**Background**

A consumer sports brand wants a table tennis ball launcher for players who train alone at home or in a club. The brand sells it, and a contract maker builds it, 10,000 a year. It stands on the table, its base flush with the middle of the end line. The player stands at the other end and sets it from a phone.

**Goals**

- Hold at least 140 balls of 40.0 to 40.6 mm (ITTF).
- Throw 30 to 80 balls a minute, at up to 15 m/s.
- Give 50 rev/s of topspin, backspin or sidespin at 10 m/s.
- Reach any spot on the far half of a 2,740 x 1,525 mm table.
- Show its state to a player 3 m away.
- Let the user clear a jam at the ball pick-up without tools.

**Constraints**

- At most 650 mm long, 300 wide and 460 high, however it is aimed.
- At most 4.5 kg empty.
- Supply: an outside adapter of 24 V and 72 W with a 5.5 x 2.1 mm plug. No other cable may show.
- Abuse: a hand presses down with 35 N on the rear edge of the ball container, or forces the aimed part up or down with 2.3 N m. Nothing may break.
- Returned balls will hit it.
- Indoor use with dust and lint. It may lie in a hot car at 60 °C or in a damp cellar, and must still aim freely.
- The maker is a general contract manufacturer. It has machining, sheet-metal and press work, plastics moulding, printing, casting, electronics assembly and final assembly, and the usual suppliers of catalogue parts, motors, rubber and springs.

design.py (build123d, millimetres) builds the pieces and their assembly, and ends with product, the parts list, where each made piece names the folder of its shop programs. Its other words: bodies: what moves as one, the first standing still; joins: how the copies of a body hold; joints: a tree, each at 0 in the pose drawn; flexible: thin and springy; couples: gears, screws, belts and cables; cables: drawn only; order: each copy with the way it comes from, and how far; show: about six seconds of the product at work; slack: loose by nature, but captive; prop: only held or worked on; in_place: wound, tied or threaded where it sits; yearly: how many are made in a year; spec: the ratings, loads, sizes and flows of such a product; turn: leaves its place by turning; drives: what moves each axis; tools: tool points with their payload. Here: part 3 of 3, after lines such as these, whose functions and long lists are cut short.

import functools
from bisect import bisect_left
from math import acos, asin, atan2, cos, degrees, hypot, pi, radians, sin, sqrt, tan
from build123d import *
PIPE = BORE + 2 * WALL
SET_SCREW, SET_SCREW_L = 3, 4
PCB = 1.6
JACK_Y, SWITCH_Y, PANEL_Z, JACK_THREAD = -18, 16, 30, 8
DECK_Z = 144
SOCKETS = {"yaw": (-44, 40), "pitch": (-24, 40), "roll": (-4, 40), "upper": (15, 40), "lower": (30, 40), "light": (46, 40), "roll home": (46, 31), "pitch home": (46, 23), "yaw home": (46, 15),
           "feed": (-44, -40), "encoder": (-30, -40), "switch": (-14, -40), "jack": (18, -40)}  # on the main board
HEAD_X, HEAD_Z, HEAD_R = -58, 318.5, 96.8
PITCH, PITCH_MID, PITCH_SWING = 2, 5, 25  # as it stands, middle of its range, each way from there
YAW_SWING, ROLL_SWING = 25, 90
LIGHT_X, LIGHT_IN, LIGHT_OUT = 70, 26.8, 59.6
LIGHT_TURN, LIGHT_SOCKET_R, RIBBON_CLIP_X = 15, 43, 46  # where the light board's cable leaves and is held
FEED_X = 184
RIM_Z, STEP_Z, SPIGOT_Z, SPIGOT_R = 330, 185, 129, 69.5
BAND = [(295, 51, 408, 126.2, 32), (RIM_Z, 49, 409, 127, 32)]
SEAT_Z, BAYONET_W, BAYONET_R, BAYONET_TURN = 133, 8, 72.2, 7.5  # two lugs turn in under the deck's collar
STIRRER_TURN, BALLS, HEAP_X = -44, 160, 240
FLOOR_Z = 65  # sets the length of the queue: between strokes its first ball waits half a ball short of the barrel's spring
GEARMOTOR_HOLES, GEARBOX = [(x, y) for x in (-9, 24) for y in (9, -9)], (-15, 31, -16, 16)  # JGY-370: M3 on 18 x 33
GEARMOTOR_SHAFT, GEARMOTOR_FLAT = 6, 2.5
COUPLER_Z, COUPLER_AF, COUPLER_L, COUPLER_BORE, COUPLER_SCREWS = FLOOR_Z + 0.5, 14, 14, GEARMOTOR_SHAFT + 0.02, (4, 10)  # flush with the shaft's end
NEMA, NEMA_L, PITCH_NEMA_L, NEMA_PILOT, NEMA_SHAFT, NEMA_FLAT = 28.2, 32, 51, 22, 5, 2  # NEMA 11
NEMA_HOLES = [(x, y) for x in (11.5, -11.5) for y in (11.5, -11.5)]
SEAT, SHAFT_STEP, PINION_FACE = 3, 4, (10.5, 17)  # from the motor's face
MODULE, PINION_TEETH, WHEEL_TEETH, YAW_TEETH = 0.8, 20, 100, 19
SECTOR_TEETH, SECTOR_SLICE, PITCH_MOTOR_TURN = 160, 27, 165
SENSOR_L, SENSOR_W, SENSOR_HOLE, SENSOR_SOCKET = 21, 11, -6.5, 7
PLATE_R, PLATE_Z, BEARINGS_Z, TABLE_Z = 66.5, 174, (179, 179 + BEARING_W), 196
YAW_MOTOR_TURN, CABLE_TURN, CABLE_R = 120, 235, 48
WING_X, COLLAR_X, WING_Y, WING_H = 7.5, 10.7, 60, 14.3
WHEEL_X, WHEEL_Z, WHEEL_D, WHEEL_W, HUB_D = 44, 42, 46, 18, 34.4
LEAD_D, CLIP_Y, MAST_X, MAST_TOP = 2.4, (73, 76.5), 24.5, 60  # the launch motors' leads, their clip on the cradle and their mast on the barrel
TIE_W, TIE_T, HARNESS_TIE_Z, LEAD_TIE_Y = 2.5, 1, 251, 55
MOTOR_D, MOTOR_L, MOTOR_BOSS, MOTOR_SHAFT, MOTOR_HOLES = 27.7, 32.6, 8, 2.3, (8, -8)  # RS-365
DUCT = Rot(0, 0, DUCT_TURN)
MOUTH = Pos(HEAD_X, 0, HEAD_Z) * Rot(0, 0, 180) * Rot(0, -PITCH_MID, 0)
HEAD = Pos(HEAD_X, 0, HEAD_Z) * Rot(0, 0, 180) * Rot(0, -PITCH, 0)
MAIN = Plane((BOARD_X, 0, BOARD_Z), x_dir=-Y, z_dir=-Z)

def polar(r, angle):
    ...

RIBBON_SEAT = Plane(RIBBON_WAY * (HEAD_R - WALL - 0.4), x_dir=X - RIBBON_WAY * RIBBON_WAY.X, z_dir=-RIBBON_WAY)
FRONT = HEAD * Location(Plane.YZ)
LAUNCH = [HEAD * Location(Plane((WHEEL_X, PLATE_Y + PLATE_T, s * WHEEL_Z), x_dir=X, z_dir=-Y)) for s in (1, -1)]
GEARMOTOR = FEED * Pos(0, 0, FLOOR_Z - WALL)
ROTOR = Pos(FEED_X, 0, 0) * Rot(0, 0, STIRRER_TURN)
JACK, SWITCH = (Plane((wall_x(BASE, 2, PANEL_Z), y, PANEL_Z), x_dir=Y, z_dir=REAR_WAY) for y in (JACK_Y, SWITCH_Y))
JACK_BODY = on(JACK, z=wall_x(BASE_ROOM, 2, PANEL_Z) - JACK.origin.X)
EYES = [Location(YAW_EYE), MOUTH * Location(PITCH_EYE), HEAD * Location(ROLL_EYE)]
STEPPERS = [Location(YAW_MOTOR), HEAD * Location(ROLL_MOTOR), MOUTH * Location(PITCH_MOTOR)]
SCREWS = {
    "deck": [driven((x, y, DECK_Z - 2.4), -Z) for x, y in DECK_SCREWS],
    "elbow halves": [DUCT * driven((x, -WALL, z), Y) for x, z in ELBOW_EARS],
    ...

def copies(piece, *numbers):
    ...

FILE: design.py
def screws(*groups):
    order = [name for name, places in SCREWS.items() for _ in places]
    return [f"Screw-{k + 1}" for k, name in enumerate(order) if name in groups]


def spot(place, x=0, y=0, z=0):
    return [round(v, 3) for v in (place * Pos(x, y, z)).position]


def way(place, x, y, z):
    return [round(v, 5) for v in (place * Pos(x, y, z)).position - place.position]


def put(names, direction, travel=40):
    return {"put": [names] if isinstance(names, str) else names, "from": list(direction), "travel": travel}


def group(name, first, *steps):
    return {"group": name, "steps": [{"put": [first] if isinstance(first, str) else first}, *steps]}


def made(material, finish, name, **more):
    return name, {"folder": name.lower().replace(" ", "_"), "material": material, "finish": finish, **more}


def tapped(d, pitch, holes, depth):
    return [{"male": False, "d": d, "pitch": pitch, "from": [x, y, 0], "to": [x, y, -depth]} for x, y in holes]


def cross_tapped(outer, inner, heights):
    return [{"male": False, "d": SET_SCREW, "pitch": 0.5, "from": [outer, 0, z], "to": [inner, 0, z]} for z in heights]


def hinge(name, on_body, moves, at, axis, swing=None):
    return {"name": name, "type": "hinge", "on": on_body, "moves": moves, "at": at, "axis": axis, **({"range": swing} if swing else {})}


def cable(d, cores, *stops):
    """Stops are (body, point, direction) or, where the cable just runs on, (body, point)."""
    points = [Vector(stop[1]) for stop in stops]
    runs = [(b - a).normalized() for a, b in zip(points, points[1:])]
    ways = [Vector(stop[2]) if stop[2:] else runs[k - 1] + runs[k] for k, stop in enumerate(stops)]
    return {"d": d, "cores": cores, "finish": "black rubber", "through": [[stop[0], [round(v, 2) for v in p], [round(v, 3) for v in w.normalized()]] for stop, p, w in zip(stops, points, ways)]}


def stop(body, place, at, direction=None):
    return (body, spot(place, *at), way(place, *direction)) if direction else (body, spot(place, *at))


def plug(name):
    return stop("base", Location(MAIN), (*SOCKETS[name], PCB + 3), (0, 0, 1))


def loop_under(name, toward, side=0, low=25):
    """Out of a socket on the main board's underside, and round toward the front (-1) or the rear (1)."""
    x, y, _ = plug(name)[1]
    return [plug(name), ("base", (x + toward * 13, y + 5 * side, low), (toward, side, 0))]


def stepper_plug(body, place, length=NEMA_L):
    return stop(body, place, (NEMA / 2 + 4, 0, 4 - length), (-1, 0, 0))


def sensor_plug(body, place):
    return stop(body, place, (SENSOR_SOCKET + 2.5, 0, PCB + 1.5), (-1, 0, 0))


def lane(column, row):
    """Eight cables lie in four columns and two rows."""
    return 4.5 * (column - 1.5), 4 * (row - 0.5)


def riser(name, column, row):
    """From a socket round the board's front edge to its lane beside the elbow, and up through the yaw housing."""
    (x, y, _), (a, b) = plug(name)[1], lane(column, row)
    lane_y, behind = -30.5 - b, x - plug("light")[1][0]
    side = (lane_y - y) / 80 + behind / 25
    return [*loop_under(name, -1, side, 25 - behind / 6), ("base", (a + 17, (y + 2 * lane_y) / 3 + behind / 5, 46), (-0.5, (lane_y - y) / 70, 1)), ("base", (a, lane_y, 105), UP), ("base", (a, lane_y, 134), UP),
            ("base", (*polar(CABLE_R + b, CABLE_TURN + 1.1 * a), PLATE_Z - 2), (*polar(0.35, CABLE_TURN - 90), 1))]


def neck_riser(name, column, row):
    """On through the turntable, in a bow that leaves slack for the yaw."""
    a, b = lane(column, row)
    return [*riser(name, column, row), ("neck", (*polar(CABLE_R + b, CABLE_TURN + 1.1 * a), 220), (*polar(1.6, CABLE_TURN + 90), 1))]


def trunk(name, column, row):
    """On beside the yoke and under the harness tie."""
    a, b = lane(column, row)
    return [*neck_riser(name, column, row), ("neck", (a - 1, -30 - b, 236), (0.45, 0.3, 1)), ("neck", (2.8 * (column - 1), -PIPE / 2 - 1.6 - 2.7 * row, HARNESS_TIE_Z), UP)]


def to_launch_motor(name, k):
    """Through the cradle's clip, in a loop that follows the barrel's roll, and under the tie on the mast."""
    y, s, x = CLIP_Y[k], 1 - 2 * k, MAST_X - 2.7
    loop = [stop("head", HEAD, (WING_X - 1, y, 0), (1, 0, 0)), stop("head", HEAD, (WING_X + SEAT, y, 0), (1, 0, 0)), stop("head", HEAD, (21.5, y - 4, -11), (0.1, -0.5, -1)),
            stop("head", HEAD, (20 + 2.5 * k, 55, -31), (0, -0.1, -1)), stop("head", HEAD, (21 + 2.5 * k, 67, -44), (0.1, 1, 0)), stop("head", HEAD, (23.5 + 2.5 * k, 81, -26), (0, 0, 1)),
            stop("barrel", HEAD, (x + 0.5, MAST_TOP + 6, s * 1.3 - 0.5), (-0.15, -1, 0.15))]
    tied = [stop("barrel", HEAD, (x, LEAD_TIE_Y + d, s * 1.3), (0, -1, 0)) for d in (2, -5)]
    return cable(LEAD_D, 2, *trunk(name, k, 1), stop("neck", MOUTH, (-42, 52 + 4 * k, -34)), stop("neck", MOUTH, (-20, y - 4, -8)), *loop, *tied,
                 stop("barrel", HEAD, (21.5, 40, s * 12.5), (0, 0, s)), stop("barrel", HEAD, (21, 45, s * 31), (0, 0.3, s)), stop("barrel", LAUNCH[k], (-12, 0, -MOTOR_L - 2.4), (1, 0, 0)))


UP, DOWN, LEFT, RIGHT, AHEAD, BEHIND = (0, 0, 1), (0, 0, -1), (0, -1, 0), (0, 1, 0), (-1, 0, 0), (1, 0, 0)
SHOT, BACK = way(HEAD, 1, 0, 0), way(HEAD, -1, 0, 0)
ELBOW_LEFT = way(DUCT, 0, -1, 0)
CENTRE = [HEAD_X, 0, HEAD_Z]
WHITE, BLACK, NATURAL = "#f1f1f1 plastic", "#26272a plastic", "#ecebe2 plastic"
ACETAL, NYLON, PBT = "acetal (POM)", "PA6-GF30", "PBT-GF30"
STEPPER = "NEMA 11 hybrid stepper motor 28 x 32, 0.67 A, 0.07 N m, 15 mm flatted shaft, keyed socket"
PITCH_STEPPER = "NEMA 11 hybrid stepper motor 28 x 51, 0.67 A, 0.12 N m, 15 mm flatted shaft, keyed socket"
LAUNCH_MOTOR = "RS-365 brushed DC motor 24 V 18 W, 9000 rpm, 18 mN m, knurled shaft, keyed socket"
FEED_MOTOR = "JGY-370 DC gear motor 24 V 8 W, 200:1, 30 rpm, 0.7 N m, with Hall encoder and keyed socket"
BEARING = "ball bearing 6810-ZZ C3 50 x 65 x 7"

product = {
    "name": "Table tennis ball launcher",
    "yearly": 10000,
    "pieces": dict([
        *(made("ABS", WHITE, name) for name in ("Base shell", "Deck", "Bottom plate", "Column front", "Column rear", "Neck left", "Neck right", "Head left", "Head right", "Shutter", "Face disc")),
        *(made("ABS", "#8fbde4 plastic", name) for name in ("Cap left", "Cap right")),
        *(made("ABS", BLACK, name) for name in ("Feed bowl", "Outlet hood")),
        made("PET", "clear", "Wiper", flexible=True),
        *(made(ACETAL, NATURAL, name) for name in ("Feed rotor", "Elbow left", "Elbow right", "Pinion", "Pitch sector", "Pitch vane")),
        *(made(ACETAL, "#4a4b48 plastic", name) for name in ("Stirrer hub", "Barrel")),
        *(made(NYLON, BLACK, name) for name in ("Yoke left", "Yoke right", "Cradle")),
        made(PBT, BLACK, "Yaw housing"),
        made(PBT, NATURAL, "Turntable"),  # pale, like vane and ring gear, so that its home flag reflects
        *(made("PA6", NATURAL, name) for name in ("Ring gear", "Wheel hub")),
        made("PC", "clear", "Hopper"),
        made("PC", "#b8783f plastic", "Stirrer"),
        made("PC", "clear", "Ring lens"),
        made("silicone", "#1c1c1c rubber", "Tyre"),
        made("brass C360", "brass", "Coupler", threads=cross_tapped(COUPLER_AF / 2, GEARMOTOR_SHAFT / 2, COUPLER_SCREWS)),
        made("aluminium 5052-H32", "aluminium", "Motor plate"),
        made("stainless spring steel 301", "stainless steel", "Ball spring", flexible=True),
        *(made("FR4", "green plastic", name) for name in ("Main board", "Sensor board")),
        made("FR4", "black plastic", "Light board"),
        ("Stepper", {"bought": STEPPER, "finish": "blackened steel", "material": "steel", "grams": 104, "threads": tapped(2.5, 0.45, NEMA_HOLES, 4.5)}),
        ("Stepper shaft", {"bought": STEPPER, "finish": "steel", "material": "steel", "grams": 6}),
        ("Pitch stepper", {"bought": PITCH_STEPPER, "finish": "blackened steel", "material": "steel", "grams": 184, "threads": tapped(2.5, 0.45, NEMA_HOLES, 4.5)}),
        ("Pitch shaft", {"bought": PITCH_STEPPER, "finish": "steel", "material": "steel", "grams": 6}),
        ("Launch motor", {"bought": LAUNCH_MOTOR, "finish": "zinc steel", "material": "steel", "grams": 56, "threads": tapped(2.5, 0.45, [(x, 0) for x in MOTOR_HOLES], 3)}),
        ("Launch shaft", {"bought": LAUNCH_MOTOR, "finish": "steel", "material": "steel", "grams": 1.5}),
        ("Feed gearmotor", {"bought": FEED_MOTOR, "finish": "zinc steel", "material": "steel", "grams": 165, "threads": tapped(3, 0.5, GEARMOTOR_HOLES, 6)}),
        ("Feed shaft", {"bought": FEED_MOTOR, "finish": "steel", "material": "steel", "grams": 7.5}),
        ("Bearing outer ring", {"bought": BEARING, "finish": "steel", "material": "bearing steel 100Cr6", "grams": 35}),
        ("Bearing inner ring", {"bought": BEARING, "finish": "steel", "material": "bearing steel 100Cr6", "grams": 17}),
        ("Jack", {"bought": "DC jack 5.5 x 2.1, 5 A, mounted from behind, on a moulded lead with a keyed plug", "finish": BLACK, "material": "brass C360", "grams": 5,
                  "threads": [{"male": True, "d": 8, "pitch": 1, "from": [0, 0, 0], "to": [0, 0, JACK_THREAD]}]}),
        ("Ribbon clip", {"bought": "self-adhesive clip for flat cable 10 x 8", "finish": NATURAL, "material": "PA6", "grams": 0.2}),
        *((name, {"bought": f"cable tie {TIE_W} x {length}", "finish": NATURAL, "material": "PA6", "grams": grams, "flexible": True}) for name, length, grams in (("Harness tie", 200, 0.5), ("Lead tie", 100, 0.1))),
        ("Ball", {"bought": "table tennis ball 40", "finish": "#ff9a2e plastic", "material": "ABS", "grams": 2.7, "prop": True}),
        # The metric screws and set screws come with a locking patch, which these names don't say
        *((name, {"bought": size}) for name, size in {
            "Screw": "TAPPING 2.9x9.5", "Neck screw": "TAPPING 2.9x13", "Small screw": "TAPPING 2.2x6.5", "Wave washer": "DIN137 M2.5",
            "Stepper screw": "ISO7045 M2.5x6", "Motor screw": "ISO7045 M2.5x5", "Gearmotor screw": "ISO7045 M3x6", "Set screw": "ISO4026 M3x4",
            "Pivot pin": "ISO2338 6x16", "Foot": "FOOT 16x3", "Jack nut": "ISO4035 M8x1", "Switch": "SWITCH rocker"}.items()),
    ]),
    "bodies": {
        "base": ["Base shell-1"],
        "rotor": ["Feed shaft-1", "Coupler-1", *copies("Set screw", 1, 2), "Feed rotor-1", "Stirrer hub-1", "Stirrer-1"],
        "yaw pinion": ["Stepper shaft-1", "Pinion-1"],
        "neck": ["Turntable-1", *copies("Bearing inner ring", 1, 2), "Yoke left-1", "Yoke right-1", "Neck left-1", "Neck right-1", "Pitch stepper-1", *copies("Stepper screw", 9, 10, 11, 12),
                 "Sensor board-2", "Small screw-2", "Harness tie-1", *copies("Pivot pin", 1, 2), *copies("Neck screw", 1, 2, 3, 4), *screws("yoke halves", "yoke")],
        "pitch pinion": ["Pitch shaft-1", "Pinion-3"],
        "head": ["Cradle-1", "Pitch sector-1", "Pitch vane-1", "Stepper-2", *copies("Stepper screw", 5, 6, 7, 8), "Sensor board-3", *copies("Small screw", 3, 4, 5, 6, 7),
                 "Head left-1", "Head right-1", "Cap left-1", "Cap right-1", "Face disc-1", "Ring lens-1", "Light board-1", "Ribbon clip-1", *screws("arms", "head")],
        "shutter": ["Shutter-1"],
        "roll pinion": ["Stepper shaft-2", "Pinion-2"],
        "barrel": ["Barrel-1", "Ring gear-1", "Motor plate-1", *copies("Launch motor", 1, 2), *copies("Motor screw", 1, 2, 3, 4), *copies("Wave washer", 1, 2, 3, 4),
                   "Ball spring-2", "Small screw-9", "Lead tie-1", *screws("plate")],
        "upper wheel": ["Launch shaft-1", "Wheel hub-1", "Tyre-1"],
        "lower wheel": ["Launch shaft-2", "Wheel hub-2", "Tyre-2"],
    },
    "joins": [
        # The rotor stands on the coupler, whose hexagon drives it, and the hood keeps it down; the stirrer's tang keys stirrer and hub to it. All lift out by hand.
        ["Feed rotor-1", "Coupler-1", "rests"], ["Stirrer hub-1", "Feed rotor-1", "rests"], ["Stirrer-1", "Stirrer hub-1", "rests"], ["Outlet hood-1", "Feed bowl-1", "rests"],
        ["Pinion-1", "Stepper shaft-1", "press"], ["Pinion-2", "Stepper shaft-2", "press"], ["Pinion-3", "Pitch shaft-1", "press"], ["Ring gear-1", "Barrel-1", "snap"],
        ["Head right-1", "Head left-1", "press"], ["Ribbon clip-1", "Head left-1", "glue"],
        ["Pivot pin-1", "Yoke left-1", "press"], ["Pivot pin-2", "Yoke right-1", "press"], ["Cap left-1", "Head left-1", "snap"], ["Cap right-1", "Head right-1", "snap"],
        *([f"{a}-{n}", b.format(n), how] for n in (1, 2) for a, b, how in (
            ("Bearing outer ring", "Yaw housing-1", "press"), ("Bearing inner ring", "Turntable-1", "press"), ("Wheel hub", "Launch shaft-{}", "press"), ("Tyre", "Wheel hub-{}", "overmould"))),
        *([name, "Bottom plate-1", "glue"] for name in copies("Foot", 1, 2, 3, 4)),
        ["Switch-1", "Base shell-1", "snap"], ["Harness tie-1", "Yoke right-1", "tie"], ["Lead tie-1", "Barrel-1", "tie"],
        ["Hopper-1", "Deck-1", "snap"],  # a bayonet with a detent
    ],
    "joints": [
        hinge("feed", "base", "rotor", [FEED_X, 0, FLOOR_Z], UP),
        hinge("yaw", "base", "neck", [0, 0, BEARINGS_Z[1]], UP, [-YAW_SWING, YAW_SWING]),
        hinge("yaw pinion", "base", "yaw pinion", spot(STEPPERS[0]), UP),
        hinge("pitch", "neck", "head", CENTRE, RIGHT, [PITCH_MID - PITCH - PITCH_SWING, PITCH_MID - PITCH + PITCH_SWING]),
        hinge("pitch pinion", "neck", "pitch pinion", spot(STEPPERS[2]), RIGHT),
        {**hinge("shutter", "head", "shutter", CENTRE, RIGHT), "slack": True},  # it hangs free between the ends of its grooves; the yoke pushes it along, so it does not limit the pitch
        hinge("roll", "head", "barrel", spot(HEAD, COLLAR_X / 2), SHOT, [-ROLL_SWING, ROLL_SWING]),
        hinge("roll pinion", "head", "roll pinion", spot(STEPPERS[1]), SHOT),
        hinge("upper wheel", "barrel", "upper wheel", spot(LAUNCH[0]), RIGHT),
        hinge("lower wheel", "barrel", "lower wheel", spot(LAUNCH[1]), LEFT),
    ],
    "couples": [
        {"follows": "yaw pinion", "drive": "yaw", "ratio": -WHEEL_TEETH / PINION_TEETH, "between": ["Pinion-1", "Turntable-1"]},
        {"follows": "pitch pinion", "drive": "pitch", "ratio": -SECTOR_TEETH / PINION_TEETH, "between": ["Pinion-3", "Pitch sector-1"]},
        {"follows": "roll pinion", "drive": "roll", "ratio": -WHEEL_TEETH / PINION_TEETH, "between": ["Pinion-2", "Ring gear-1"]},
    ],
    # Yaw and roll steppers hold 0.07 N m and run at 0.06: through 5:1 spur gears at 90% that is 0.31 and 0.27. The pitch stepper's 0.12 and 0.10 through 8:1 give 0.86 and 0.72.
    # No gear locks itself: a hand that forces an axis slips its stepper, and the end stops take the load.
    # The peaks of the DC motors are what their bridges' current limits let through.
    # The wheels throw at 15 m/s from 6230 rpm; four pockets feed 30 to 90 balls a minute from 7.5 to 22.5 rpm.
    "drives": [
        {"joint": "feed", "by": ["Feed gearmotor-1", "Feed shaft-1"], "rated": 0.7, "peak": 1.3, "speed": 180},
        {"joint": "yaw", "by": ["Stepper-1", "Stepper shaft-1"], "rated": 0.27, "peak": 0.31, "speed": 120},
        {"joint": "pitch", "by": ["Pitch stepper-1", "Pitch shaft-1"], "rated": 0.72, "peak": 0.86, "speed": 60},
        {"joint": "roll", "by": ["Stepper-2", "Stepper shaft-2"], "rated": 0.27, "peak": 0.31, "speed": 120},
        {"joint": "upper wheel", "by": ["Launch motor-1", "Launch shaft-1"], "rated": 0.018, "peak": 0.021, "speed": 48000},
        {"joint": "lower wheel", "by": ["Launch motor-2", "Launch shaft-2"], "rated": 0.018, "peak": 0.021, "speed": 48000},
    ],
    "tools": [{"on": "Barrel-1", "at": spot(HEAD, WHEEL_X), "payload_kg": 0.0027}],
    # Rails: 24 V 3 A from the adapter's jack, through the switch, a 3 A slow-blow fuse and a diode, with a suppressor for what the wheels feed back; 3.3 V 2 A from the converter U1.
    # Upper, lower and feed motor: bridges U3 to U5 (0.94, 0.94 and 0.64 A), sockets J4 to J6, two cores of 0.35 mm2. Feed encoder: controller U2, J7, four cores.
    # Yaw, pitch and roll stepper: drivers U6 to U8 (0.67 A), J8 to J10, four cores. Their home sensors: U2's analogue inputs, J11 to J13, three cores.
    # At rest each driver falls by itself to 35% of that, an eighth of the heat; pitch then still holds 0.3 N m against 0.17, roll 0.11 against 0.04.
    # Lamps and ball counter: U2, J14, a ribbon of six. Jack: J1. The switch on J2 cuts all drives.
    "cables": [
        cable(3, 2, *loop_under("jack", 1), ("base", (200, JACK_Y, PANEL_Z - 3), BEHIND), stop("base", JACK_BODY, (0, 0, -14), (0, 0, 1))),
        cable(3, 2, *loop_under("switch", 1), ("base", (200, SWITCH_Y + 6, PANEL_Z - 1), BEHIND), stop("base", Location(SWITCH), (3.5, 0, -17), (0, 0, 1))),
        *(cable(2.4, cores, *loop_under(name, 1, -0.1), stop("base", GEARMOTOR, (54, y, -40), (1, -0.2, 0)), stop("base", GEARMOTOR, (67.5, y - 2, -25), (0, 0, 1))) for name, cores, y in (("feed", 2, 1), ("encoder", 4, -5))),
        cable(2.6, 4, *loop_under("yaw", -1, -0.1), ("base", (22, 40, 46), (-0.4, -0.1, 1)), ("base", (6, 36, 82)), ("base", (-19, 28, 107), (-1, -0.4, 0.6)), ("base", (-52, 22, 128), (-0.35, 0.1, 1)), stepper_plug("base", STEPPERS[0])),
        cable(2, 3, *riser("yaw home", 3, 1), ("base", (*polar(56, 258), 188), (1, -0.3, 0.1)), ("base", (*polar(55, 295), 187)), ("base", (42, -28, 187)), sensor_plug("base", EYES[0])),
        cable(2.6, 4, *trunk("pitch", 3, 0), stop("neck", MOUTH, (-76, 22, -26), (-0.2, -0.1, 1)), stepper_plug("neck", STEPPERS[2], PITCH_NEMA_L)),
        cable(2, 3, *trunk("pitch home", 0, 0), stop("neck", MOUTH, (-65, 33, -33), (0, 0.25, 1)), sensor_plug("neck", EYES[1])),
        cable(2.6, 4, *trunk("roll", 2, 0), stop("neck", MOUTH, (-54, 44, -34)), stop("neck", MOUTH, (-24, 50, -8), (0.6, 0, 1)), stop("head", HEAD, (-28, 46, 32), (0, -0.3, 1)), stepper_plug("head", STEPPERS[1])),
        cable(2, 3, *trunk("roll home", 1, 0), stop("neck", MOUTH, (-44, 47, -34)), stop("neck", MOUTH, (-14, 50, -10), (0.7, 0, 1)), stop("head", HEAD, (-7, 63, 11), (0.5, 0.3, 1)),
              stop("head", HEAD, (6, 52, 20), (0.3, -1, -0.1)), sensor_plug("head", EYES[2])),
        cable(1, 6, *trunk("light", 2, 1), stop("neck", MOUTH, (-40, 58, -42)), stop("neck", MOUTH, (-12, 79, -16), (0.7, 0.3, 1)), stop("head", HEAD, (3, 81, 19), (0.8, 0, 0.6)),
              stop("head", FRONT, (*polar(87, LIGHT_TURN), 26)), *(stop("head", HEAD * Location(RIBBON_SEAT), (x, 0, 1.6), (1, 0, 0)) for x in (-4.5, 4.5)),
              stop("head", FRONT, (*polar(65, LIGHT_TURN), 62)), stop("head", FRONT, (*polar(57.5, LIGHT_TURN), LIGHT_X), (*polar(-0.6, LIGHT_TURN), 1)),
              stop("head", FRONT, (*polar(LIGHT_SOCKET_R + 2.5, LIGHT_TURN), LIGHT_X + PCB + 1.5), (*polar(-1, LIGHT_TURN), 0))),
        to_launch_motor("upper", 0), to_launch_motor("lower", 1),
    ],
    "order": [
        {"put": ["Base shell-1"]},
        group("elbow", "Elbow right-1", put("Elbow left-1", ELBOW_LEFT), put(screws("elbow halves"), ELBOW_LEFT), put("Ball spring-1", ELBOW_LEFT), put("Small screw-8", ELBOW_LEFT)),
        {"put": ["@elbow"], "path": [[19, 0, 0], [0, 0, -190]]},
        put(screws("elbow"), DOWN, 120),
        group("yaw unit", "Yaw housing-1", *(put([f"Bearing outer ring-{n}", f"Bearing inner ring-{n}"], UP) for n in (1, 2)),
              put(["Stepper-1", "Stepper shaft-1"], DOWN, 60), put(copies("Stepper screw", 1, 2, 3, 4), UP), put("Pinion-1", UP), put("Sensor board-1", UP), put("Small screw-1", UP), put("Turntable-1", UP)),
        put("@yaw unit", UP, 60),
        put(screws("housing"), DOWN, 150),
        group("yoke", "Yoke right-1", put("Pivot pin-2", RIGHT), put("Yoke left-1", LEFT), put(screws("yoke halves"), LEFT, 50), put("Pivot pin-1", LEFT)),
        put("@yoke", UP),
        put(screws("yoke"), UP, 150),
        put("Sensor board-2", LEFT), put("Small screw-2", LEFT),
        put(["Pitch stepper-1", "Pitch shaft-1"], LEFT, 80), put(copies("Stepper screw", 9, 10, 11, 12), RIGHT), put("Pinion-3", RIGHT),
        {"put": ["Harness tie-1"], "in_place": "tied"},
        group("cradle", "Cradle-1", put(["Stepper-2", "Stepper shaft-2"], BACK), put(copies("Stepper screw", 5, 6, 7, 8), SHOT), put("Pinion-2", SHOT), put("Sensor board-3", SHOT), put("Small screw-3", SHOT)),
        put("@cradle", SHOT, 60),
        put("Pitch sector-1", RIGHT), put("Pitch vane-1", LEFT),
        put(screws("arms")[0], LEFT), put(screws("arms")[1], RIGHT),
        *(group(f"wheel {n}", f"Wheel hub-{n}", put(f"Tyre-{n}", RIGHT)) for n in (1, 2)),  # the tyre is injected round the hub in its mould
        # A motor with its wheel is the spare part: it unplugs, and slides out of the plate once its two screws are undone through the hub.
        *(group(f"wheel unit {n}", [f"Launch motor-{n}", f"Launch shaft-{n}"], put(f"@wheel {n}", RIGHT)) for n in (1, 2)),
        group("wheel pair", "Motor plate-1", put("@wheel unit 1", way(HEAD, 0, 0, 1)), put("@wheel unit 2", way(HEAD, 0, 0, -1)),
              put(copies("Wave washer", 1, 2, 3, 4), RIGHT), put(copies("Motor screw", 1, 2, 3, 4), RIGHT)),
        group("thrower", "Barrel-1", put("Ring gear-1", BACK), put("@wheel pair", LEFT, 60), put(screws("plate"), LEFT), put("Ball spring-2", RIGHT), put("Small screw-9", RIGHT)),
        put("@thrower", SHOT),
        {"put": ["Lead tie-1"], "in_place": "tied"},
        group("face", "Face disc-1", put("Ring lens-1", BACK), put("Light board-1", BACK), put(copies("Small screw", 4, 5, 6, 7), BACK)),
        put("@face", SHOT),
        group("left shell", "Head left-1", put("Ribbon clip-1", way(HEAD * Location(RIBBON_SEAT), 0, 0, 1))),
        {"put": ["Shutter-1"], "path": [[0, 0, -7], [-120, 0, 0]]}, put("@left shell", LEFT, 100), put("Head right-1", RIGHT, 100),
        put(screws("head")[:2], LEFT), put(screws("head")[2:], RIGHT),
        put("Cap left-1", LEFT), put("Cap right-1", RIGHT),
        # For service the column stays on: each neck half clears its lip when the neck is turned fully to that side.
        put("Neck left-1", LEFT, 110), put("Neck right-1", RIGHT, 110),
        put("Neck screw-4", LEFT, 80), put(copies("Neck screw", 1, 2, 3), RIGHT, 80),
        put("Column front-1", AHEAD, 100),
        put("Column rear-1", BEHIND, 80), put(screws("column rear"), BEHIND, 50),
        {"put": ["Deck-1"], "path": [[0, 0, 9.5], [50, 0, 0], [0, 0, 280]]},
        put(screws("deck"), UP),
        group("feeder", ["Feed gearmotor-1", "Feed shaft-1"], put("Coupler-1", UP), put(copies("Set screw", 1, 2), way(ROTOR, 1, 0, 0), 100),
              put("Feed bowl-1", UP), put(copies("Gearmotor screw", 1, 2, 3, 4), UP, 100)),
        put("@feeder", DOWN, 130),
        put(screws("bowl"), DOWN, 130),
        put("Jack-1", -JACK.z_dir, 16), put("Jack nut-1", JACK.z_dir), put("Switch-1", SWITCH.z_dir),
        # All leads are plugged into the board from below, before the plate covers it.
        put("Main board-1", DOWN, 60), put(screws("main board"), DOWN, 60),
        group("bottom", "Bottom plate-1", put(copies("Foot", 1, 2, 3, 4), DOWN)),
        put("@bottom", DOWN),
        put(screws("bottom"), DOWN),
        put("Feed rotor-1", UP, 100),
        group("hood", "Outlet hood-1", put("Wiper-1", UP), put("Small screw-10", UP)),
        put("@hood", UP, 100),
        {**put("Hopper-1", UP, 200), "turn": {"at": [FEED_X, 0, DECK_Z], "axis": UP, "angle": -BAYONET_TURN}},
        put("Stirrer hub-1", UP, 190), put("Stirrer-1", UP, 180),
        *(put(f"Ball-{k + 1}", UP, 200) for k in range(BALLS)),
    ],
    "show": [
        {"light": True, "seconds": 0.5},
        {"move": {"yaw": 22, "pitch": 15, "shutter": -7, "feed": 90, "upper wheel": 720, "lower wheel": 720}, "seconds": 1.5},
        {"move": {"yaw": -22, "pitch": -15, "shutter": 15, "roll": 70, "feed": 270, "upper wheel": 2160, "lower wheel": 1440}, "seconds": 2},
        {"move": {"yaw": 10, "pitch": 25, "shutter": -7, "roll": -70, "feed": 450, "upper wheel": 2880, "lower wheel": 2880}, "seconds": 1.5},
        {"move": {"yaw": 0, "pitch": 0, "shutter": 0, "roll": 0, "feed": 540, "upper wheel": 3600, "lower wheel": 3600}, "seconds": 1},
    ],
    # The loads are a hand on the hopper's rear rim and one that forces the head, each until the launcher tips.
    "spec": {"grams": 3800, "volts": 24, "watts": 72, "loads": [{"on": "Hopper-1", "newtons": 35, "way": DOWN, "at": [BAND[1][2] - 1, 0, RIM_Z]}, {"joint": "pitch", "newton_metres": 2.3}]},
}
